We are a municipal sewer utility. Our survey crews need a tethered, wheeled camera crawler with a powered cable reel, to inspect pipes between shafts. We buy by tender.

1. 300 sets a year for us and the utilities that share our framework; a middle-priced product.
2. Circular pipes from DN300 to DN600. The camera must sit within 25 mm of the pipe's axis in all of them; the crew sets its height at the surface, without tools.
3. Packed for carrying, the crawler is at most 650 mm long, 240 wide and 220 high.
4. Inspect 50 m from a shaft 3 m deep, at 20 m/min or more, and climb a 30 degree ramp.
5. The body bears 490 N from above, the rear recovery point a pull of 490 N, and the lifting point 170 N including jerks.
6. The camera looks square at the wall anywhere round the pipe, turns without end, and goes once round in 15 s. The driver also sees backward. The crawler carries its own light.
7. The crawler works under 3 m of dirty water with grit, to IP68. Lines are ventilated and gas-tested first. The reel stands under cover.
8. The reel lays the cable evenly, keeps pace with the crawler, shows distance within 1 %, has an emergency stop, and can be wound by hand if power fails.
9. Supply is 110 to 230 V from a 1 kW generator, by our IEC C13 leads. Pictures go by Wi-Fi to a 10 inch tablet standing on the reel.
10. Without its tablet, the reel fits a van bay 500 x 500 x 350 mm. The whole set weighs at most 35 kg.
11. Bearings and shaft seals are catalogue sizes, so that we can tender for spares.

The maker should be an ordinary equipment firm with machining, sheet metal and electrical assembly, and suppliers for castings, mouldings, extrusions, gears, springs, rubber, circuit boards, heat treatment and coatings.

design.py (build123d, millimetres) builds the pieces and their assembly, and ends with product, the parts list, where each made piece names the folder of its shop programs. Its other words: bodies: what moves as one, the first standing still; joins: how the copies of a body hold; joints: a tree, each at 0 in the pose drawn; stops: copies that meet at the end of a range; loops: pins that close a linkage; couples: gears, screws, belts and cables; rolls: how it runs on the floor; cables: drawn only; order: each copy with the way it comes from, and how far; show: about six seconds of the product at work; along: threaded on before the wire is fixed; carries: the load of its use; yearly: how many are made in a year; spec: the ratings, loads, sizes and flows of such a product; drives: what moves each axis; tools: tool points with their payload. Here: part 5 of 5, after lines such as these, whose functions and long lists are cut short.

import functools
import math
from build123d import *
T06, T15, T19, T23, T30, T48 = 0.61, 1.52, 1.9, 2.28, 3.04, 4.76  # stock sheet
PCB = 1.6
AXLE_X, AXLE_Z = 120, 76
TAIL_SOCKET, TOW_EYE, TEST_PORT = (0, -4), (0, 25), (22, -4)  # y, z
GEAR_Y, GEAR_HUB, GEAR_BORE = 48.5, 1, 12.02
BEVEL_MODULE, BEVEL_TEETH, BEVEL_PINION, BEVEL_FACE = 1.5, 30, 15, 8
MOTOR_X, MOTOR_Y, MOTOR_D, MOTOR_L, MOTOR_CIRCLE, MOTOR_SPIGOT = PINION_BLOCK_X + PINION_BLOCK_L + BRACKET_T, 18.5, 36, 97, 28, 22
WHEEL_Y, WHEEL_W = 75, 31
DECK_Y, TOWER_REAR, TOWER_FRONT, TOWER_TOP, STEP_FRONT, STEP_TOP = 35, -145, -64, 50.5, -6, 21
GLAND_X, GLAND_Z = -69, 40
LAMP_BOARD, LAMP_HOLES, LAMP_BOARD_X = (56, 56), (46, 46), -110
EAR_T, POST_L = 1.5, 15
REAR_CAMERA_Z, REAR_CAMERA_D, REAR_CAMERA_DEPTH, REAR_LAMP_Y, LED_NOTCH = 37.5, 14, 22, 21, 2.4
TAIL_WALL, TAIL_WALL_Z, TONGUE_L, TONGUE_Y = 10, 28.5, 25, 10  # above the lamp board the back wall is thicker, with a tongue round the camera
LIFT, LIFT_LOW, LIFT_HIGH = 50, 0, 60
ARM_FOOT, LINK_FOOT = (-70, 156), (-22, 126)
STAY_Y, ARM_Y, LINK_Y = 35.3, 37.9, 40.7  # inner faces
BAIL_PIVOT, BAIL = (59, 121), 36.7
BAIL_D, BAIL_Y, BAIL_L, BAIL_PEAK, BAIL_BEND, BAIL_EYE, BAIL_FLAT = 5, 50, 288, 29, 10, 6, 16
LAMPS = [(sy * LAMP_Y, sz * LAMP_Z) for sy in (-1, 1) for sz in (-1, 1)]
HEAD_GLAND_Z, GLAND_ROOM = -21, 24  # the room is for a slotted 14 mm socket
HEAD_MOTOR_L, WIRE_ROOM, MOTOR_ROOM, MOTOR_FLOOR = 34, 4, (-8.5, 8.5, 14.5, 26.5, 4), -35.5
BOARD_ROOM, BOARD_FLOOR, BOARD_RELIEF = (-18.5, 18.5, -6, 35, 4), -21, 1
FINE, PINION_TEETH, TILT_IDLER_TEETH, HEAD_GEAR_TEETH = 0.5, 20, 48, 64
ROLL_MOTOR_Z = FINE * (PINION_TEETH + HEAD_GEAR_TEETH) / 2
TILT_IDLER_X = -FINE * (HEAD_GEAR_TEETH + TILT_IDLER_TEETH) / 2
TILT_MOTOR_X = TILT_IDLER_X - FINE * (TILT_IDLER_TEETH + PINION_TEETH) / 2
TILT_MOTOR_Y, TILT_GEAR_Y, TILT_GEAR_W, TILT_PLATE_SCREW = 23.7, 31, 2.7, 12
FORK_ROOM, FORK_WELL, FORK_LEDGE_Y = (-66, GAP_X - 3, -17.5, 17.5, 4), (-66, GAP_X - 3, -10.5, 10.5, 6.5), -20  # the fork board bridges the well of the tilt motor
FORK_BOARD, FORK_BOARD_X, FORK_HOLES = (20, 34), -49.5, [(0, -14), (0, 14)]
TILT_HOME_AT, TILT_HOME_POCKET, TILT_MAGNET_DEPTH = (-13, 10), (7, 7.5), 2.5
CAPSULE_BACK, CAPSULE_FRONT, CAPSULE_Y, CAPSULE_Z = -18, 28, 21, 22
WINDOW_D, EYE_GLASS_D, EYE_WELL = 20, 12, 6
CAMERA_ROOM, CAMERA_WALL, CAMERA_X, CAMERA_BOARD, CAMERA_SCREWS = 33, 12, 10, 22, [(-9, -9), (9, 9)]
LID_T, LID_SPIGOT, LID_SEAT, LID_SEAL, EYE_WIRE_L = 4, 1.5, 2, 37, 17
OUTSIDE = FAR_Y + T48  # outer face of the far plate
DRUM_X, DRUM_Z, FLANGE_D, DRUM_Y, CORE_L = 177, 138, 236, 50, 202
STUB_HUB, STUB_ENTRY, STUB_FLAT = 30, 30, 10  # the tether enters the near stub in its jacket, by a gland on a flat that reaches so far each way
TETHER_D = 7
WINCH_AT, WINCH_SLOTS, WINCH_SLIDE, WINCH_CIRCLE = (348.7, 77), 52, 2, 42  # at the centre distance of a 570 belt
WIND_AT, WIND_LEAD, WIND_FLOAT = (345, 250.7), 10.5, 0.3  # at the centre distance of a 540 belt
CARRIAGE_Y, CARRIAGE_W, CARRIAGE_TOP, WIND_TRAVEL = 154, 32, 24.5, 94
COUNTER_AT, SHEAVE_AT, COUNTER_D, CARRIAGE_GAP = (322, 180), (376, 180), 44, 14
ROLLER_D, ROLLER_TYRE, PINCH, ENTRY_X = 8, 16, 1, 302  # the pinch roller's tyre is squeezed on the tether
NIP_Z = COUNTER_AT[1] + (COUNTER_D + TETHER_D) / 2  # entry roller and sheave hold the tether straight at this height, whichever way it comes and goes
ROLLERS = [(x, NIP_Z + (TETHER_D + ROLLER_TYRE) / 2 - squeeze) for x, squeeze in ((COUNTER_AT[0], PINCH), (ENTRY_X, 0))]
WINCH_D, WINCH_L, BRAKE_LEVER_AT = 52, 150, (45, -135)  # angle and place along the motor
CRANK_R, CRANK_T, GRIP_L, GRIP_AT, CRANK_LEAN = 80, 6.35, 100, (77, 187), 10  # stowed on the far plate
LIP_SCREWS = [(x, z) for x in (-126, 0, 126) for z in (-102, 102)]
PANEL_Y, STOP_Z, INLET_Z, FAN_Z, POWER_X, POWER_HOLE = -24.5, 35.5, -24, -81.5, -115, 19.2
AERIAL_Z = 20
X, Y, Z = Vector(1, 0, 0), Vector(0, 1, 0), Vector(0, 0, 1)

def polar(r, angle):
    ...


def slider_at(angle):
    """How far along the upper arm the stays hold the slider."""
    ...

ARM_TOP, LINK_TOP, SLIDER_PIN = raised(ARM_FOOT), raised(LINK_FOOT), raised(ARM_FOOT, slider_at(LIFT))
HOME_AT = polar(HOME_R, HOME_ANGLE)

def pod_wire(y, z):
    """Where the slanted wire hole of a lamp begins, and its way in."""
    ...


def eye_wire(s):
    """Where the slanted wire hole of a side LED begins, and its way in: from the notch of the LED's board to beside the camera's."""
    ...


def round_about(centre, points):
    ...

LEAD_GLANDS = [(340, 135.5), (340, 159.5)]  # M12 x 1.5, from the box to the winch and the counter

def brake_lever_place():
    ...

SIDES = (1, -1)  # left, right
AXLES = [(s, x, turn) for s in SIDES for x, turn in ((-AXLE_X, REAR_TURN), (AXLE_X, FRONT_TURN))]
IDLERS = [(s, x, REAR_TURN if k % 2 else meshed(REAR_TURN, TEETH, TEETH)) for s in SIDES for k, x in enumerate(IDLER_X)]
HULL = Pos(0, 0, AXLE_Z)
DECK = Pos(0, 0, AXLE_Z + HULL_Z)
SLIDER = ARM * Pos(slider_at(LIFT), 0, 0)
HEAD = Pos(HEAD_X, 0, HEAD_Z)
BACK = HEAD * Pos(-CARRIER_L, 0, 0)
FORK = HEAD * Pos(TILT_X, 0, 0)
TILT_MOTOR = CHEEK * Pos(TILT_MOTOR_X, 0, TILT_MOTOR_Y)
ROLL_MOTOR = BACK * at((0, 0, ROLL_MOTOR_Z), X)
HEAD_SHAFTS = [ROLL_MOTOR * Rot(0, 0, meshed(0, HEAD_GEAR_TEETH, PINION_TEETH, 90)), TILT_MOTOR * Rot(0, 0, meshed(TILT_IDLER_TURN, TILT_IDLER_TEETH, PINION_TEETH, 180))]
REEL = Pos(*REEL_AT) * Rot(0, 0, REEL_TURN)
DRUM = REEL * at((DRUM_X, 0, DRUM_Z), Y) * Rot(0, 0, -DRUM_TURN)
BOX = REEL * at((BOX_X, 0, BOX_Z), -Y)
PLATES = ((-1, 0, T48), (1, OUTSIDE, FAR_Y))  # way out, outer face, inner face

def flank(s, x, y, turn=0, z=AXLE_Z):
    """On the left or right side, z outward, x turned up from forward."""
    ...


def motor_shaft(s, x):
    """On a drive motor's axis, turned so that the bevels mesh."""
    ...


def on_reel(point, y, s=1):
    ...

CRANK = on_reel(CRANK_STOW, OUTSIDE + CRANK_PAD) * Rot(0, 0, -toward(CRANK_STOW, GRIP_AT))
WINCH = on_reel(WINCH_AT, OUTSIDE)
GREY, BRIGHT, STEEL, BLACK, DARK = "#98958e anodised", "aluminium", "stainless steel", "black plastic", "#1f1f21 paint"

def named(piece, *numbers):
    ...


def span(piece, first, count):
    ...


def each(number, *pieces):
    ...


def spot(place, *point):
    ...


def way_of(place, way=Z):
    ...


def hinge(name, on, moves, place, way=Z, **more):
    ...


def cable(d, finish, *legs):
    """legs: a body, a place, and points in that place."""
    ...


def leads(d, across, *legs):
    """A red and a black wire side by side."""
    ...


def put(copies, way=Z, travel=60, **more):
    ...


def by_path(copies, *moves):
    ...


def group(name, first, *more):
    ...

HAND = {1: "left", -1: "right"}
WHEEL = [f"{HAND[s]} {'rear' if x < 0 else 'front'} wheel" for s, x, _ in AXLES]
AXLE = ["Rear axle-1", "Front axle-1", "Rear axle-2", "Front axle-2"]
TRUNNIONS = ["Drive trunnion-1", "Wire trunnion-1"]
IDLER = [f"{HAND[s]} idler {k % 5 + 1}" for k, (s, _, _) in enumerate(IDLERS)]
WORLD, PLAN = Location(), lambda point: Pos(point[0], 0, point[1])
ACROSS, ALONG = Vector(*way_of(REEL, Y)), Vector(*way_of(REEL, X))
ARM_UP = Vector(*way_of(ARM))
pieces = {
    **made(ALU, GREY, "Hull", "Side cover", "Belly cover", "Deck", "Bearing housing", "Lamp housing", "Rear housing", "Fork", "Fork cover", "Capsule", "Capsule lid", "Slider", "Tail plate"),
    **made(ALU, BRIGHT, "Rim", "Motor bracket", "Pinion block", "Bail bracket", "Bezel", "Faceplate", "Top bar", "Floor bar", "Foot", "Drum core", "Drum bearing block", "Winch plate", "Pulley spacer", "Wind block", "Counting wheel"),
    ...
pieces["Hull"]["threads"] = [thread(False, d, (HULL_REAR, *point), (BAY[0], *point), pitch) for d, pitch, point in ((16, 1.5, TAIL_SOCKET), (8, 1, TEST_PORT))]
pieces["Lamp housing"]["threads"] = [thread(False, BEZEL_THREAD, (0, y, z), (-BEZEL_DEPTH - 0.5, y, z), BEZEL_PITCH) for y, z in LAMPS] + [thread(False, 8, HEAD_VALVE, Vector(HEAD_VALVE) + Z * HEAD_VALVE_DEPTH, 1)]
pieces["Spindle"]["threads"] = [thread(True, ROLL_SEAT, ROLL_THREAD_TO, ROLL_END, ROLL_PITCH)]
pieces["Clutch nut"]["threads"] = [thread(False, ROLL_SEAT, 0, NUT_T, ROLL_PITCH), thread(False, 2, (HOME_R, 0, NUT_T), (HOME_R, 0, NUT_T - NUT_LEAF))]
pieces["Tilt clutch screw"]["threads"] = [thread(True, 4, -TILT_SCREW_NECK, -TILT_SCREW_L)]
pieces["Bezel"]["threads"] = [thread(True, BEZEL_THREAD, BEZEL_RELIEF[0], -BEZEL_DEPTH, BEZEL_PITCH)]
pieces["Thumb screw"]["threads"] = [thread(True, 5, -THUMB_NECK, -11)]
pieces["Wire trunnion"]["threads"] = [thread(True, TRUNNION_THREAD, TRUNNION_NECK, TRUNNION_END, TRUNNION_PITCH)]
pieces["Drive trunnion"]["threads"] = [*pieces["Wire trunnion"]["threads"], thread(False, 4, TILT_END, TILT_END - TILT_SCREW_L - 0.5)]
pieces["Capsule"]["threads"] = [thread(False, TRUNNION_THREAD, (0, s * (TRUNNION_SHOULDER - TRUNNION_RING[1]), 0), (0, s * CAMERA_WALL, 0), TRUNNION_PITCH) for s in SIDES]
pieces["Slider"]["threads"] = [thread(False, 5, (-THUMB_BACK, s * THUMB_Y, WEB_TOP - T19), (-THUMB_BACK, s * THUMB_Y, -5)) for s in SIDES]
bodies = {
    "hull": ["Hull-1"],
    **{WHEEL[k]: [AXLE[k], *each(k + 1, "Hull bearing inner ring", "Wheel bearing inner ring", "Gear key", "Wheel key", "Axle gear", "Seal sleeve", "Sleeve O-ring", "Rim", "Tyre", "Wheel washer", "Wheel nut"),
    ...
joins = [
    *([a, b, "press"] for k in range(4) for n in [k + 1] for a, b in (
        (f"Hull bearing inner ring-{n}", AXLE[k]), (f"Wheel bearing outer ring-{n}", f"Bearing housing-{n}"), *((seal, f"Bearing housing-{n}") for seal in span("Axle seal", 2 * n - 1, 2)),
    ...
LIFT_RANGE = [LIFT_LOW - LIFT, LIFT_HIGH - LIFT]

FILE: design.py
joints = [
    *(hinge(WHEEL[k], "hull", WHEEL[k], Pos(x, s * WHEEL_Y, AXLE_Z), Y) for k, (s, x, _) in enumerate(AXLES)),
    *(hinge(IDLER[k], "hull", IDLER[k], Pos(x, s * GEAR_Y, AXLE_Z), Y) for k, (s, x, _) in enumerate(IDLERS)),
    *(hinge(f"{HAND[s]} motor", "hull", f"{HAND[s]} motor", Pos(MOTOR_X, s * MOTOR_Y, AXLE_Z), X) for s in SIDES),
    hinge("lift", "hull", "upper arm", PLAN(ARM_FOOT), -Y, range=LIFT_RANGE, holds_by=["Thumb screw-1", "Upper arm-1"]),
    hinge("level", "upper arm", "carrier", PLAN(ARM_TOP), -Y),
    {"name": "slider", "type": "slide", "on": "upper arm", "moves": "slider", "at": spot(SLIDER), "axis": way_of(SLIDER, X), "range": [slider_at(a) - slider_at(LIFT) for a in (LIFT_HIGH, LIFT_LOW)]},
    *(hinge(f"{HAND[s]} {part}", "hull", f"{HAND[s]} {part}", Pos(0, s * y, 0) * PLAN(LINK_FOOT), -Y) for s in SIDES for part, y in (("lower link", LINK_Y), ("stay", STAY_Y))),
    hinge("bail", "hull", "bail", PLAN(BAIL_PIVOT), Y, range=[-BAIL, 184 - BAIL], holds_by=["Wave washer-1", "Bail-1"]),
    hinge("head roll", "carrier", "fork", HEAD, X), hinge("roll motor", "carrier", "roll motor", ROLL_MOTOR),
    hinge("head tilt", "fork", "camera", FORK, -Y, range=[-95, 95]),
    hinge("tilt idler", "fork", "tilt idler", FORK * Pos(TILT_IDLER_X, TILT_GEAR_Y, 0), -Y), hinge("tilt motor", "fork", "tilt motor", TILT_MOTOR, -Z),
    {"name": "distance", "type": "slide", "on": "hull", "moves": "reel", "at": spot(REEL), "axis": [1, 0, 0], "range": [0, 400], "loose": True},
    hinge("drum", "reel", "drum", DRUM),
    hinge("grip", "reel", "grip", CRANK * Pos(CRANK_R, 0, CRANK_T)),
    hinge("winch motor", "reel", "winch motor", WINCH), hinge("wind screw", "reel", "wind screw", on_reel(WIND_AT, T48)),
    {"name": "level wind", "type": "slide", "on": "reel", "moves": "carriage", "at": spot(on_reel(WIND_AT, CARRIAGE_Y)), "axis": list(ACROSS), "range": [-WIND_TRAVEL, WIND_TRAVEL]},
    *(hinge(name, "carriage", name, on_reel(point, CARRIAGE_Y)) for name, point in zip(("counter", "sheave", "pinch roller", "entry roller"), (COUNTER_AT, SHEAVE_AT, *ROLLERS))),
]


def gear_train(k, s):
    names = [WHEEL[2 * k], *IDLER[5 * k:5 * k + 5], WHEEL[2 * k + 1]]
    gears = [f"Axle gear-{2 * k + 1}", *span("Idler gear", 5 * k + 1, 5), f"Axle gear-{2 * k + 2}"]
    return [{"follows": f"{HAND[s]} motor", "drive": names[0], "ratio": -s * BEVEL_TEETH / BEVEL_PINION, "between": each(k + 1, "Bevel pinion", "Bevel gear")},
            *({"follows": names[j + 1], "drive": names[j], "ratio": -1, "between": [gears[j + 1], gears[j]]} for j in range(6))]


couples = [
    *(couple for k, s in enumerate(SIDES) for couple in gear_train(k, s)),
    {"follows": "roll motor", "drive": "head roll", "ratio": -HEAD_GEAR_TEETH / PINION_TEETH, "between": ["Head pinion-1", "Roll gear-1"]},
    {"follows": "tilt idler", "drive": "head tilt", "ratio": -HEAD_GEAR_TEETH / TILT_IDLER_TEETH, "between": ["Tilt idler-1", "Tilt gear-1"]},
    {"follows": "tilt motor", "drive": "tilt idler", "ratio": -TILT_IDLER_TEETH / PINION_TEETH, "between": ["Head pinion-2", "Tilt idler-1"]},
    {"follows": "winch motor", "drive": "drum", "between": ["Winch pulley-1", "Drum pulley-1"], "belt": "Winch belt-1"},
    {"follows": "wind screw", "drive": "drum", "between": ["Wind pulley-1", "Wind drive pulley-1"], "belt": "Wind belt-1"},
    {"follows": "level wind", "drive": "wind screw", "ratio": WIND_LEAD / 360, "between": ["Reversing nut-1", "Reversing screw-1"], "unit": True},  # one stroke; the nut turns back at each end
]

# Rails
#   mains 110 to 230 V, 5 A: inlet with fuse, power button, power supply; the earth core goes to the stud in the box, and on to the lid and the supply; toothed washers bond the frame
#   48 V, 10.4 A, limited by the supply: to the reel board. Its two DC relays in series, both held in through the stop button, feed the winch bridge and, through the drum's slip ring, the tether.
#     The first precharges the rail; the controller reads the rail, and so finds a welded contact. The tether's 1.15 ohm leave 38.5 V at 8.3 A when the crawler draws its peak of 293 W
#   12 V, 1.2 A: reel board to router, fan, relay coils and the winch's brake, which the stop button also drops; 5 V to the counter's encoder
#   24 V, 12.2 A at the peak and 7.6 A rated: 350 W converter in the hull, from the tether, to the drive board and on to the lamp board
#   12 V, 1.5 A: lamp board to modem, cameras and the bridges of the head motors; 3.3 V to their encoders and home switches
# Drivers
#   drive motors with their Hall sensors: a three-phase bridge each on the drive board, 2.7 A rated and 5 A peak, by three phase wires and a sensor lead each
#   leak warning: hull and head are each filled with 0.5 bar at their valves; a pressure sensor on the drive board and one on the head board (I2C, by the head lead) watch it
#   head lead (6 lamp cores, 16 signal cores, a coax): plugs at the lamp board and the modem, and at the head board, where every lead of the carrier has its keyed socket.
#   the head slip ring's 12 leads plug into the fork board, which branches ground and 3.3 V and has a socket each for tilt motor, home switch and capsule; all are reached under the right fork cover.
#   roll and tilt motors with their encoders: a bridge each on the lamp board, limited to 0.15 A, by the head lead; tilt on through the head's slip ring
#   home switches of roll and tilt, and the head board's thermistor, which dims the lamps from 55 C: inputs of the lamp board, by the head lead
#   LEDs, two by two in series: four constant-current drivers on the lamp board, 0.77 A for the main and 0.9 A for the small ones, by the head lead; the rear ones plug into the lamp board
#   winch motor and brake: bridge and switch on the reel board; the counter's encoder and the stop button are its inputs
#   video: the front camera through trunnion, fork board, slip ring, head board and head lead, the rear one directly, to the modem's two inputs; then tether, router, aerial, tablet
ORANGE, WIRE = "#f0641e plastic", "black rubber"
PLUG_H = PCB + 4.3  # of the JST SH sockets, over a board's seat
PLUG_TOP, FORK_PLUG = BOARD_FLOOR + PLUG_H, FORK_LEDGE_Y - PLUG_H
REAR_PLUG = (LAMP_BOARD_X + 10, 0.1, EAR_T + POST_L + PLUG_H)
cables = [
    cable(TETHER_D, ORANGE, ("reel", REEL, (DRUM_X + 20, CARRIAGE_Y, DRUM_Z + 103), (250, CARRIAGE_Y, 222)),
          ("carriage", REEL, (ENTRY_X - 8, CARRIAGE_Y, NIP_Z + 1.5), *((x, CARRIAGE_Y, NIP_Z) for x in (ENTRY_X + 2, COUNTER_AT[0], SHEAVE_AT[0] - 10)),
           *((x, CARRIAGE_Y, z) for x, z in round_about(SHEAVE_AT, [polar(NIP_Z - SHEAVE_AT[1], angle) for angle in (90, 63, 36)]))),
          ("reel", REEL, (450, 165, 120), (500, 230, 4), (470, 420, 4)), ("hull", WORLD, (-300, 420, 4), (-400, 120, 4), (-310, 0, 50), (-245, 0, AXLE_Z + TAIL_SOCKET[1]), (-190, 0, AXLE_Z + TAIL_SOCKET[1]))),
    # its inner end leaves the winding by a window of the near flange, is clamped there, and runs on in its jacket into the stub's gland; three turns always stay on the drum
    cable(TETHER_D, ORANGE, ("drum", DRUM, (84, 24, 59), (89, 0, 51.5), (84, -28, 45.5), (60, -62, 45.5), (25, -63, 45.7), (8, -62, 45.7), (-8, -62, 45.7),
                             (-27, -59, 42), (-43, -48, 37), (-54, -22, 32), (-48, -6, 30.3), *((x, 0, STUB_ENTRY) for x in (-33, -26, -16, -6)))),
    *(cable(d, finish, ("drum", DRUM, (-6, y, STUB_ENTRY + o), (o - 1.8, y, STUB_ENTRY - 1.8 + o), (o, y, STUB_ENTRY - 8), (o, y, -2)))
      for d, finish, y, o in ((2.2, "red plastic", 1.2, -0.9), (2.2, BLACK, -1.2, -0.9), (2, WIRE, 0, 1.1))),
    cable(5, WIRE, ("reel", BOX, (-25, 14.5, 38), (-8, 20, 43), (15, 28, 41), (28, 30, 35), (32, 30, 26))),
    cable(2.5, "brown plastic", ("reel", BOX, (-131, -18, 22), (-112, 0, 22), (-98, 45, 26), (-112, 70, 24.5), (-115, 81, 24.5))),
    cable(2.5, "brown plastic", ("reel", BOX, (-111, 81, 24.5), (-94, 50, 34), (-92, 0, 26), (-84, -21, 20))),
    cable(2.5, "blue plastic", ("reel", BOX, (-131, -30, 22), (-110, -32, 22), (-88, -36, 20))),
    cable(2.5, "#8fb522 plastic", ("reel", BOX, (-131, -24, 28), (-120, -18, 20), (-115, -22, 8), (-115, -33, 4))),
    cable(2.5, "#8fb522 plastic", ("reel", BOX, (-115, -33, 4), (-110, -24, 8), (-100, -30, 16), (-88, -46, 20))),
    cable(2.5, "#8fb522 plastic", ("reel", BOX, (-115, -33, 4), (-122, -24, 10), (-126, -40, 26), (-116, -44, 42), (-105, -32, 46), (-105, -20, 47))),
    cable(5, WIRE, ("reel", BOX, (100, -21, 30), (93, -13, 37), (82, -5, 36), (76, -2, 26))),
    *leads(2, Z, ("reel", BOX, (-111, STOP_Z, 24.5), (-80, 46, 36), (0, 50, 38), (32, 49, 16))),
    *leads(1.4, Z, ("reel", BOX, (-139.5, -63.3, 36), (-128, -62, 39), (-105, -56, 44.5), (-60, -30, 44.5), (8, -4, 41), (28, 6, 31), (32, 8, 16))),
    cable(3, WIRE, ("reel", BOX, (-4, 72, 14), (18, 70, 20), (44, 66, 14))),
    cable(2, WIRE, ("reel", BOX, (-4, 80, 18), (50, 82, 34), (120, 40, 38), (143, AERIAL_Z, 38))),
    # the leads of winch and counter leave the box by their glands
    cable(5, WIRE, ("reel", BOX, (120, 36, 26), (122.6, 32.5, 36.6), (129, 24, 41), (135.4, 15.5, 36.6), (138, 12, 26)),
          ("reel", REEL, *((LEAD_GLANDS[0][0], y, LEAD_GLANDS[0][1]) for y in (-4, 4, 14, 23)), (341, 45, 128), (344, 75, 104), (347, 105, 82), (WINCH_AT[0], OUTSIDE - WINCH_L, WINCH_AT[1]))),
    # the counter's lead hangs in a loop of 250, and follows the carriage to 206 from the gland
    cable(3, WIRE, ("reel", BOX, (119, 56, 14), (121.8, 53, 24), (128.5, 46, 28), (135.2, 39, 24), (138, 36, 14)),
          ("reel", REEL, *((LEAD_GLANDS[1][0], y, LEAD_GLANDS[1][1]) for y in (-4, 4, 14, 23)), (337, 41, 150), (330, 50, 126), (324, 58, 93), (320, 88, 68), (320, 121, 92)),
          ("carriage", REEL, *((COUNTER_AT[0], 134, z) for z in (155, 173)))),
    cable(4, WIRE, ("hull", HULL, (-142, 0, -4), (-124, 0, -12), (-102, 0, -22.5), (-80, 0, -23.5), (-50, 0, -21), (10, 0, -17), (25, 0, -11), (33, 0, -3), (41, 0, 2.5), (52.5, 0, 4))),
    cable(3, WIRE, ("hull", HULL, (-142, 3, -4), (-122, 4, -15), (-98, 4.5, -23), (-70, 4.5, -22), (-30, 4.5, -22), (12, 4.5, -22), (28, 4.5, -18), (35, 4.5, 0), (25, 2, 15), (-35, 3, 16.5), (-55, 6, 30), (-70, 4, 43), (-84, 4, 44))),
    # single cores of 0.75 mm2, two a pole for the 24 V, turn in the 7 mm between their plugs and the belly cover
    *(cable(1.8, finish, ("hull", HULL, *((x, s * (y + 9), z) for x, z in ((114, 5), (124, 3.5), (130, -3), (130, -21))), (125.5, s * (y + 4.5), -27.4), (121, s * y, -21.6)))
      for s, finish in ((-1, "red plastic"), (1, BLACK)) for y in (2, 6)),
    *(cable(1.8, WIRE, ("hull", HULL, *((x, s * (16 - 2 * k), z) for x, z in ((27, -8), (34, -13), (43, -25), (58, -27), (85 + 4 * k, -27))), (93 + 4 * k, s * 22.5, -27), (93 + 4 * k, s * 28.3, -21.6)))
      for s in SIDES for k in (-1, 0, 1)),
    *(cable(3, WIRE, ("hull", HULL, (27, s * (MOTOR_Y + 6), 0), (34, s * 27.5, -5), (39, s * 31, -17), (51, s * 31, -20), (59, s * 30, -13))) for s in SIDES),
    cable(4, WIRE, ("hull", HULL, (46, -4, -15), (35, -6, -11), (33, -5, 5), (19, -3, 17.5), (-25, -3, 20), (-45, -6, 32), (-68, -8, 47), (-79, -9, 53), (-80.2, -9, 64), (-87, -9, 64))),
    cable(2.5, WIRE, ("hull", DECK, (-86.5, 9, 26), (-81, 10, 26), (-80, 12, 19), (-80, 12, 12), (-84, 12, 8))),
    # the head lead bows out to the right: 204 between the glands, which stand 180 apart when the lift is folded
    cable(TETHER_D, ORANGE, ("hull", DECK, (-96, 0, 34), (-82, 0, GLAND_Z), (-53, 0, GLAND_Z), (-34, -3, GLAND_Z + 1), (-11, -23, 44)), ("right lower link", WORLD, (7, -28, 171)),
          ("upper arm", WORLD, (10, -28, 220), (16, -26, 242)), ("carrier", BACK, (-53, -8, -31), (-41, -1, -25), (-26, 0, HEAD_GLAND_Z), (-4, 0, HEAD_GLAND_Z))),
    *(cable(3, WIRE, ("hull", DECK, (-96, 0, 34), (-104, s * 7, 35), (-109, s * 19, 35), (-110, s * 24, 25))) for s in SIDES),
    # the coaxes of the front and the rear camera go to the modem; the rear camera's supply and its lamps plug into the lamp board
    cable(1.2, BLACK, ("hull", DECK, (-96, 0, 34), (-104, -4, 38), (-116, -16, 38), (-122, -27, 29), (-122, -29.5, 17), (-122, -26, 9), (-122, -18, 7))),
    cable(1.2, BLACK, ("hull", DECK, *((x, -0.7, REAR_CAMERA_Z) for x in (-123, -119)), (-115.5, -6, 36), (-119, -15, 34), (-126, -27, 27), (-126, -29.5, 17), (-126, -26, 9), (-126, -18, 7))),
    cable(1.2, WIRE, ("hull", DECK, *((x, 0.7, REAR_CAMERA_Z) for x in (-123, -119)), (-113, 1, 35), (-102, 0.5, 29.5), (REAR_PLUG[0] + 2, *REAR_PLUG[1:]))),
    *(wire for s in SIDES for wire in leads(0.8, Y, ("hull", DECK, *((x, s * REAR_LAMP_Y, REAR_CAMERA_Z - LED_NOTCH) for x in (TOWER_REAR + EYE_WELL - 1, TOWER_REAR + TAIL_WALL + 1)),
                                                     (-124, s * 18, 31), (-111, s * 7, 27.5), (-104, s * 2, 26.5), (REAR_PLUG[0] - 1.5 - s, *REAR_PLUG[1:])))),
    # in the carrier: head lead, slip ring, roll motor, home switch and lamps, each to its socket on the head board
    *(cable(2.5, WIRE, ("carrier", BACK, (-4, s * 1.7, HEAD_GLAND_Z), (3, s * 4, HEAD_GLAND_Z), (6, s * 12, -18.5), (2, s * 16.5, -10), (-3, s * 16, -4), (-8, s * 12.5, -2), (PLUG_TOP, s * 9, -1.8))) for s in SIDES),
    cable(2.5, WIRE, ("carrier", BACK, (-T15, 0, 0), (-6, -2, 1), (-9, -5.5, 3), (PLUG_TOP, -7.5, 4.2))),
    cable(1.8, WIRE, ("carrier", BACK, (-29, 7, ROLL_MOTOR_Z), (-20, 7.5, ROLL_MOTOR_Z), (-9, 11, 18), (-5, 13, 10), (-8, 9, 5), (PLUG_TOP, 7, 4.2))),
    *leads(0.8, Y, ("carrier", BACK, (-2.4, *HOME_AT), (-7, 7.5, 9), (-11, 10.5, 6), (PLUG_TOP, 11, 4.2))),
    *(wire for y, z in LAMPS for wire in leads(0.8, Vector(0, z, -y), ("carrier", BACK, (PLUG_TOP, 0.07 * y + 0.02 * z - 5.8, 10.3), (-8, 0.25 * y - 2, 11.5),
                                                                       *([(-3, 0.55 * y, 15), (4, 0.55 * y, 18)] if z > 0 else [(-3, 0.6 * y, 7), (2.5, 0.66 * y, -6), (4, 0.55 * y, -19)])),
                                               ("carrier", HEAD, *(tuple(pod_wire(y, z)[0] + pod_wire(y, z)[1] * d) for d in (28, 15, 0))))),
    # in the fork, each to its socket on the fork board: slip ring, tilt motor, home switch; the camera's coax, its supply pair and the lamps' pair loop round the trunnion, and twist in its bore
    *(cable(1.8, WIRE, ("fork", FORK, (-94, 0, o), (-80, 0, o), (-69, -1, o + 0.5), (-63.5, -9, 2 + o), (-62.8, -21, 4 + o), (-61, -29, 6 + o), (-56 + o, -31.5 - o, 7 + o), (FORK_BOARD_X + 3 * o - 0.5, -29.5, 7), (FORK_BOARD_X + 3 * o, FORK_PLUG, 7)))
      for o in (-1, 1)),
    cable(1.8, WIRE, ("fork", FORK, (TILT_MOTOR_X, TILT_MOTOR_Y - HEAD_MOTOR_L, 0), (-47, -14.5, -1), (-54, -16.5, -2), (-61, -17.5, -3), (-62.8, -24, -3), (-60, -30, -2), (-55, -30, -0.5), (-53, FORK_PLUG, 0))),
    *leads(0.7, Z, ("fork", FORK, (-44.5, FORK_PLUG, 0), (-43, -30.5, 1), (-36, -32, 5), (-19, -32, 9.5), (-14, -29.5, 10), (TILT_HOME_AT[0], -25, TILT_HOME_AT[1]))),
    *(cable(1.2, WIRE, ("fork", FORK, (FORK_BOARD_X + 1.5 * o, FORK_PLUG, -7), (FORK_BOARD_X + 2 + o, -31, o / 2 - 7), (-40, -32.5, o - 6), (-28, -32.5, o - 5),
                        *((x, -32.5, z) for x, z in (polar(r - o, angle) for r, angle in ((15, -140), (14, -90), (13, -45))))),
            ("camera", FORK, (10 - o, -33, o - 1), (u + 4.5, -33.2, o), *((u, y, v) for y in (-29.5, -26, -20, -15, -CAMERA_WALL)), (u + 1.5, -6, v), (6, -2, o)))
      for k in (-1, 0, 1) for o, (u, v) in [(1.3 * k, polar(0.75, 120 * k))]),
    *(wire for s in SIDES for wire in leads(0.8, Y, ("camera", FORK, (4, -4, s), (2, -1, s * 7), (4, 0, s * 12), *(tuple(eye_wire(s)[0] + eye_wire(s)[1] * d) for d in (EYE_WIRE_L, 10, 1))))),
]


def axle_steps(k):
    s, x, turn = AXLES[k]
    n, out, key = k + 1, s * Y, Vector(*way_of(flank(s, x, 0, turn), X))
    return [group(f"axle {n}", AXLE[k], put(f"Gear key-{n}", key, 15), put(f"Axle gear-{n}", -out), put(each(n, "Hull bearing outer ring", "Hull bearing inner ring"), -out),
                  *([put(f"Bevel key-{k // 2 + 1}", key, 15)] if x < 0 else [])), put(f"@axle {n}", out)]


def flank_steps(k, s):
    n, out = k + 1, s * Y
    housings = [step for j in (2 * k + 1, 2 * k + 2) for step in (
        group(f"housing {j}", f"Bearing housing-{j}", put(each(j, "Wheel bearing outer ring", "Wheel bearing inner ring"), -out), *(put(seal, out) for seal in span("Axle seal", 2 * j - 1, 2)), put(f"Housing O-ring-{j}", -out)),
        put(f"@housing {j}", out), put(span("Housing screw", 4 * j - 3, 4), -out))]
    return [put(span("Idler pin", 5 * k + 1, 5), out), put(span("Side dowel", 2 * k + 1, 2), out), *axle_steps(2 * k), *axle_steps(2 * k + 1),
            *(step for j in range(5 * k + 1, 5 * k + 6) for step in (group(f"idler {j}", f"Idler gear-{j}", put(f"Idler bush-{j}", out)), put(f"@idler {j}", out))),
            put(f"Side O-ring-{n}", out), group(f"cover {n}", f"Side cover-{n}", *housings), put(f"@cover {n}", out, 70), put(span("Side screw", 12 * k + 1, 12), out),
            by_path(f"Bevel gear-{n}", -out * 19, -Z * 80), put(f"Bevel clip-{n}", -Z)]


def wheel_steps(k):
    s, x, turn = AXLES[k]
    n = k + 1
    return [group(f"sleeve {n}", f"Seal sleeve-{n}", put(f"Sleeve O-ring-{n}", -s * Y)), put(f"@sleeve {n}", s * Y),
            by_path(f"Wheel key-{n}", Vector(*way_of(flank(s, x, 0, turn), X)) * 6, s * Y * 40), group(f"wheel {n}", f"Rim-{n}", put(f"Tyre-{n}", s * Y)), put(f"@wheel {n}", s * Y),
            put(f"Wheel washer-{n}", s * Y), put(f"Wheel nut-{n}", s * Y)]


def both(piece, first=1, count=1, travel=60):
    """One step from the left, one from the right."""
    return [put(span(piece, first + k * count, count), s * Y, travel) for k, s in enumerate(SIDES)]


def both_plates(piece, count, inward=False):
    return [put(span(piece, 1 + k * count, count), ACROSS * s * (-1 if inward else 1)) for k, (s, _, _) in enumerate(PLATES)]


def head_drive(n, plate, out):
    return group(f"head drive {n}", plate, put(each(n, "Head motor", "Head motor shaft"), -out), put(span("Head motor screw", 2 * n - 1, 2), out), put(f"Head pinion-{n}", out),
                 put(f"Head set screw-{n}", way_of(HEAD_SHAFTS[n - 1], X)), *([put(each(1, "Head slip ring", "Head slip ring rotor"), -out), put(span("Slip ring screw", 1, 2), -out), put("Home sensor-1", -out)] if n == 1 else []))


def bearing(where, n):
    return each(n, f"{where} bearing outer ring", f"{where} bearing inner ring")


def pinion_steps(n):
    return [group(f"pinion {n}", f"Bevel pinion-{n}", put(bearing("Pinion", 2 * n - 1), X), put(f"Pinion spacer-{n}", X)), put(f"@pinion {n}", -X), put(bearing("Pinion", 2 * n), X), put(f"Pinion circlip-{n}", X)]


def plate_steps(n, s):
    out = ACROSS * s
    return [group(f"block {n}", f"Drum bearing block-{n}", put(bearing("Drum", n), -out)), put(f"@block {n}", out), put(span("Block screw", 4 * n - 3, 4), -out),
            group(f"wind block {n}", f"Wind block-{n}", put(bearing("Wind", n), -out)), put(f"@wind block {n}", -out), put(span("Wind block screw", 2 * n - 1, 2), -out)]


def flange_group(n, stub, out, *more):
    return group(f"flange {n}", f"Drum flange-{n}", put(span("Clinch nut M4", 3 + 4 * n, 4), -out), put(stub, out), put(span("Stub screw", 4 * n - 3, 4), out), *more)


def lid_nut_step(k):
    """In under the lip, then pressed up into it."""
    return by_path(f"Clinch nut M3-{k + 1}", ACROSS * 5, -Z * math.copysign(25, LIP_SCREWS[k][1]), -ACROSS * 40)


order = [
    {"put": ["Hull-1"]}, *(step for k, s in enumerate(SIDES) for step in flank_steps(k, s)),
    group("drives", "Pinion block-1", put(span("Bracket dowel", 1, 2), X), *pinion_steps(1), *pinion_steps(2),
          group("motors", "Motor bracket-1", *(step for k, s in enumerate(SIDES) for step in (
              put(each(k + 1, "Drive motor", "Drive motor shaft"), X), put(span("Motor screw", 4 * k + 1, 4), -X), put(f"Pinion key-{k + 1}", way_of(motor_shaft(s, (0, X)), X), 5)))),
          put("@motors", X), put(span("Bracket screw", 1, 3), X, 120)),
    by_path("@drives", X * 7, -Z * 80), put(span("Pinion block screw", 1, 3), -Z, 80), put("Tail socket-1", -X), put("Test valve-1", -X), put("Tow eye-1", -X),
    put("Converter-1", -Z), put(span("Board post", 1, 4), -Z), put("Drive board-1", -Z), put(span("Board screw", 1, 4), -Z), put("Belly O-ring-1", -Z), put("Belly cover-1", -Z), put(span("Belly screw", 1, 16), -Z),
    put("Modem-1"), put(span("Board post", 5, 4)), put("Lamp board-1"), put(span("Board screw", 5, 4)), put("Deck O-ring-1"),
    group("deck", "Deck-1", put("Gland-1", X, 90), put(["Rear camera-1", *span("Small LED", 3, 2)], -X), put(["Window O-ring-2", *span("Eye O-ring", 3, 2)], -X),
          put(["Rear camera glass-1", *span("Small glass", 3, 2)], -X), put("Tail plate-1", -X), put(span("Tail screw", 1, 4), -X)),
    put("@deck"), put(span("Deck screw", 1, 8)),
    group("arm", "Upper arm-1", by_path("Stop screw-1", -Y * 15, -ARM_UP * 40), put("Stop nut-1", Y), put("Slider-1", -ARM_UP), put(span("Thumb screw", 1, 2), ARM_UP)), put("@arm", ARM_UP, 100), *both("Arm foot screw"),
    *(put(f"Stay-{n}", X, 200) for n in (1, 2)), *both("Slider screw"), *both("Foot spacer"),
    *both("Lower link"), *both("Pivot screw"),
    group("head", "Lamp housing-1",
          put(span("Main LED", 1, 4), X), put(span("Lamp O-ring", 1, 4), X), put(span("Lamp glass", 1, 4), X), put(span("Bezel", 1, 4), X),
          put(bearing("Roll", 1), X), put("Roll spacer-1", -X), put(bearing("Roll", 2), -X), *(put(seal, X) for seal in span("Roll seal", 1, 2)), put(span("Plate dowel", 1, 2), -X), put("Head valve-1", -Z),
          group("fork", "Fork-1", put(["Tilt idler pin-1", *span("Plate dowel", 3, 2)], Y), put("Home sensor-2", -Y), *both("Trunnion O-ring"), *(put(bearing("Tilt", k + 1), s * Y) for k, s in enumerate(SIDES)),
                group("camera", "Capsule-1", put("Camera-1", -X), put(span("Camera screw", 1, 2), -X), put(span("Small LED", 1, 2), X), put(["Window O-ring-1", *span("Eye O-ring", 1, 2)], X),
                      put(["Camera window-1", *span("Small glass", 1, 2)], X), put("Faceplate-1", X), put(span("Face screw", 1, 4), X), put("Lid O-ring-1", -X), put("Capsule lid-1", -X), put(span("Capsule screw", 1, 4), -X),
                      put("Home magnet-2", -Y), *both("Capsule O-ring")),
                # the capsule is wired before its lid goes on; its leads are drawn through the right bearing as it is lowered, and the trunnion is slipped over them
                put("@camera", Z, 80), put(TRUNNIONS[0], Y), put(TRUNNIONS[1], -Y), head_drive(2, "Tilt plate-1", Y), put("@head drive 2", Y), put(span("Plate screw", 3, 2), Y),
                *(put(copy, Y) for copy in [*each(1, "Tilt gear", "Tilt clutch plate"), *span("Tilt clutch spring", 1, 2), *each(1, "Tilt clutch screw", "Tilt idler")]),
                put("Fork board-1", -Y), put(span("Fork board screw", 1, 2), -Y),
                put("Spindle O-ring-1", -X), put("Spindle-1", -X), put(span("Spindle screw", 1, 4), -X), group("roll sleeve", "Roll sleeve-1", put("Roll sleeve O-ring-1", X)), put("@roll sleeve", -X)),
          put("@fork", X), *(put(copy, -X) for copy in each(1, "Roll gear", "Clutch plate", "Roll clutch spring", "Clutch nut", "Clutch lock screw", "Home magnet")),
          head_drive(1, "Roll plate-1", X), put("@head drive 1", -X), put(span("Plate screw", 1, 2), -X), put("Carrier O-ring-1", -X),
          # the slip ring's leads now reach into the fork: all four plugs go on the fork board, and only then are the covers shut
          *(step for k, s in enumerate(SIDES) for step in (group(f"cheek {k + 1}", f"Fork cover-{k + 1}", put(f"Fork O-ring-{k + 1}", -s * Y)), put(f"@cheek {k + 1}", s * Y))), *both("Fork screw", count=6),
          group("back", "Rear housing-1", put("Gland-2", -X), put("Head board-1", X), put(span("Head board screw", 1, 2), X)),
          put("@back", -X), put([*span("Long carrier screw", 1, 2), *span("Short carrier screw", 1, 2)], -X)),
    put("@head", X, 120), put(span("Arm spacer", 1, 2), Z), *both("Pivot screw", 3), by_path(span("Link spacer", 1, 2), -X * 20, Z * 100), *both("Link head screw"),
    *(by_path(f"Bail bracket-{n}", Z * 2, X * 130) for n in (1, 2)), put(span("Lug screw", 1, 4), Z, 40), put("Bail-1", Z, 260), put(span("Bail spacer", 1, 2), Z, 30), *both("Wave washer"), *both("Bail screw"),
    *(by_path(f"Bail nut-{k + 1}", -s * Y * 12, X * 130) for k, s in enumerate(SIDES)),
    *(step for k in range(4) for step in wheel_steps(k)), put("Tether plug-1", -X),
    group("reel", "Near plate-1", put(each(1, "Winch lead gland", "Counter lead gland"), ACROSS), *plate_steps(1, -1),
          group("drum", "Drum core-1", flange_group(1, "Near stub-1", -ACROSS, put("Gland-3", way_of(DRUM, -X)), put("Clinch nut M4-15", ACROSS), put("Tether clamp-1", -ACROSS), put("Clamp screw-1", -ACROSS)), put("@flange 1", -ACROSS),
                flange_group(2, "Far stub-1", ACROSS), put("@flange 2", ACROSS), put(span("Tie rod", 1, 4), ACROSS, 240), *both_plates("Tie nut", 4)),
          put("@drum", ACROSS),
          group("level wind", "Carriage-1", put(each(1, "Reversing screw", "Reversing nut"), ACROSS, 200), put("Nut screw-1"),
                *(step for n in (1, 2) for step in (group(f"roller {n}", f"Pinch roller-{n}", put(f"Roller tyre-{n}", ACROSS)), put(f"@roller {n}", -Z))), put(span("Roller pin", 1, 2), ACROSS, 200),
                put(span("Counting wheel", 1, 2), -Z), put(span("Counter shaft", 1, 2), -ACROSS, 200), put("Counter magnet-1", -ACROSS, 200), put("Counter encoder-1", -ACROSS, 200), put(span("Encoder screw", 1, 2), -ACROSS, 200)),
          put("@level wind", ACROSS, 300), put(span("Guide rod", 1, 2), ACROSS, 300), put(span("Top bar", 1, 2), ACROSS, 300),
          *(step for n in (1, 2) for step in (group(f"floor bar {n}", f"Floor bar-{n}", put(span("Foot", 2 * n - 1, 2), -Z), put(span("Foot screw", 2 * n - 1, 2), -Z)), put(f"@floor bar {n}", ACROSS, 300))),
          group("far side", "Far plate-1", put("Clinch nut M6-1", -ACROSS), *plate_steps(2, 1)), put("@far side", ACROSS, 90), *both_plates("Bar screw", 8), *both_plates("Rod screw", 2),
          group("shelf", "Shelf-1", *both_plates("Clinch nut M4", 3, True)), put("@shelf"), *both_plates("Shelf screw", 3),
          group("winch", "Winch plate-1", put(each(1, "Winch motor", "Winch motor shaft"), -ACROSS), put(span("Winch screw", 1, 4), ACROSS),
                by_path("Winch key-1", -ALONG * 5, ACROSS * 40), put("Winch pulley-1", ACROSS), put("Pulley set screw-1", ALONG)),
          put("@winch", ACROSS, 200), put(span("Slot washer", 1, 4), ACROSS), put(span("Slot screw", 1, 4), ACROSS), put("Brake lever-1", way_of(WINCH * brake_lever_place()), 20),
          put("Pulley spacer-1", ACROSS), put("Drum key-1", way_of(DRUM, X), 15), *(put(copy, ACROSS) for copy in each(1, "Drum pulley", "Wind drive pulley", "Drum circlip", "Wind pulley")), put("Pulley set screw-2", ALONG),
          *({"put": [belt], "in_place": "threaded"} for belt in each(1, "Winch belt", "Wind belt")),  # each is slid on together with its pulleys
          put(span("Guard post", 1, 4), ACROSS), put("Belt guard-1", ACROSS), put(span("Guard screw", 1, 4), ACROSS),
          put("Crank pad-1", ACROSS), put("Crank-1", ACROSS), put("Crank screw-1", ACROSS), put("Grip-1", ACROSS, 120), put("Grip screw-1", ACROSS, 120),
          put(each(1, "Drum slip ring", "Drum slip ring rotor"), -ACROSS), put(span("Drum ring screw", 1, 2), -ACROSS), {"put": ["Tether-1"], "in_place": "wound"},
          group("box", "Power box-1", *(lid_nut_step(k) for k in range(len(LIP_SCREWS))), put([*span("Standoff", 1, 4), "Earth stud-1"], ACROSS), put("Mains inlet-1", -ALONG), put(span("Inlet screw", 1, 2), -ALONG),
                put(span("Inlet nut", 1, 2), ALONG, 20), by_path("Fan-1", ALONG * 40 + Z * 15, -ACROSS * 70), put("Fan guard-1", -ALONG), put(span("Fan screw", 1, 4), -ALONG),
                put(each(1, "Stop button", "Stop button head"), -ALONG), by_path("Stop button nut-1", ALONG * 45, -ACROSS * 70), put("Aerial-1", ALONG), by_path("Aerial nut-1", -ALONG * 30, -ACROSS * 40)),
          put("@box", -ACROSS), put(named("Toothed washer", 1, 3, 4, 5, 6), -ACROSS), put(span("Box screw", 1, 4), -ACROSS), put(span("Lid post", 1, 4), -ACROSS),
          *(put(copy, -ACROSS) for copy in each(1, "Earth lug", "Earth nut")), put("Power button-1", Z, 80), by_path("Power button nut-1", -Z * 35, -ACROSS * 60),
          put(each(1, "Power supply", "Router"), -ACROSS), put(span("Module screw", 1, 4), -ACROSS), put("Reel board-1", -ACROSS), put(span("Board screw", 9, 4), -ACROSS),
          group("lid", "Box lid-1", put("Earth stud-2", -ACROSS), *(put(copy, ACROSS) for copy in each(2, "Toothed washer", "Earth lug", "Earth nut"))),
          put("@lid", -ACROSS), put(span("Lid screw", 1, 10), -ACROSS), put(each(1, "Tablet", "Tablet screen"))),
    put("@reel", X, 100),
]

BAIL_WAY = Vector(polar(1, BAIL)[0], 0, -polar(1, BAIL)[1])  # from its peak to its pivots
product = {
    "name": "Sewer inspection crawler with cable reel", "yearly": 300,
    "pieces": pieces, "bodies": bodies, "joins": joins, "joints": joints, "couples": couples, "cables": cables, "order": order,
    "loops": [{"between": [f"{HAND[s]} {part}", body], "at": [point[0], s * y, point[1]], "axis": [0, 1, 0]}
              for s in SIDES for part, body, point, y in (("lower link", "carrier", LINK_TOP, LINK_Y), ("stay", "slider", SLIDER_PIN, STAY_Y))],
    "stops": [{"joint": "lift", "at": LIFT_RANGE[0], "between": ["Slider screw-1", "Upper arm-1"]}, {"joint": "lift", "at": LIFT_RANGE[1], "between": ["Stay-1", "Stop screw-1"]},
              {"joint": "bail", "at": -BAIL, "between": ["Bail-1", "Deck-1"]}, {"joint": "bail", "at": 184 - BAIL, "between": ["Bail-1", "Hull-1"]}],
    "rolls": {"along": [1, 0, 0], "wheels": [[WHEEL[k], f"Tyre-{k + 1}"] for k in range(4)]},
    "drives": [
        # 0.16 N m at 3000 rpm through 27:1 and 2:1, at 70 per cent
        *({"joint": WHEEL[2 * k], "by": each(k + 1, "Drive motor", "Drive motor shaft"), "rated": 6, "peak": 11, "speed": 330, "brake": False} for k in range(2)),
        # 0.2 N m at 16 rpm through 3.2:1; the clutches slip at the peak, where each gearbox bears 0.24 N m
        *({"joint": joint, "by": each(k + 1, "Head motor", "Head motor shaft"), "rated": 0.55, "peak": 0.7, "speed": 30, "brake": False} for k, joint in enumerate(("head roll", "head tilt"))),
        # 0.19 N m at 3000 rpm through 19:1 and 3:1, at 80 per cent: 26 m a minute on the first layer. Without power the brake holds 23 N m at the drum
        {"joint": "drum", "by": ["Winch motor-1", "Winch motor shaft-1"], "rated": 8.6, "peak": 17, "speed": 315, "brake": True}],
    "tools": [{"on": "Capsule-1", "at": spot(FORK, CAPSULE_FRONT, 0, 0), "payload_kg": 0}],
    "carries": [{"on": ["Deck-1"], "newtons": 490}],
    "show": [{"move": {"lift": LIFT_RANGE[0], "bail": -BAIL}, "seconds": 1}, {"light": True, "seconds": 0.3},
             {"move": {"roll": -300, "distance": 300, "drum": 170}, "seconds": 1.5}, {"move": {"lift": LIFT_RANGE[1]}, "seconds": 1},
             {"move": {"head tilt": 90}, "seconds": 0.7}, {"move": {"head roll": 360}, "seconds": 1.5},
             {"move": {"head tilt": -30, "roll": 0, "distance": 0, "drum": 0}, "seconds": 1.5}],
    "spec": {"grams": 26100,
             "loads": [{"on": "Bail-1", "newtons": 170, "way": list(-BAIL_WAY), "at": list(Vector(BAIL_PIVOT[0], 0, BAIL_PIVOT[1]) - BAIL_WAY * (BAIL_L + BAIL_PEAK - 2))},  # lowered by hook, with a jerk
                       {"on": "Tow eye-1", "newtons": 490, "way": [-1, 0, 0]}],
             "volts": 230, "watts": 500},  # the crawler is IP68; the reel is kept out of the rain, and what lies under the wet tether is sealed or stainless
}
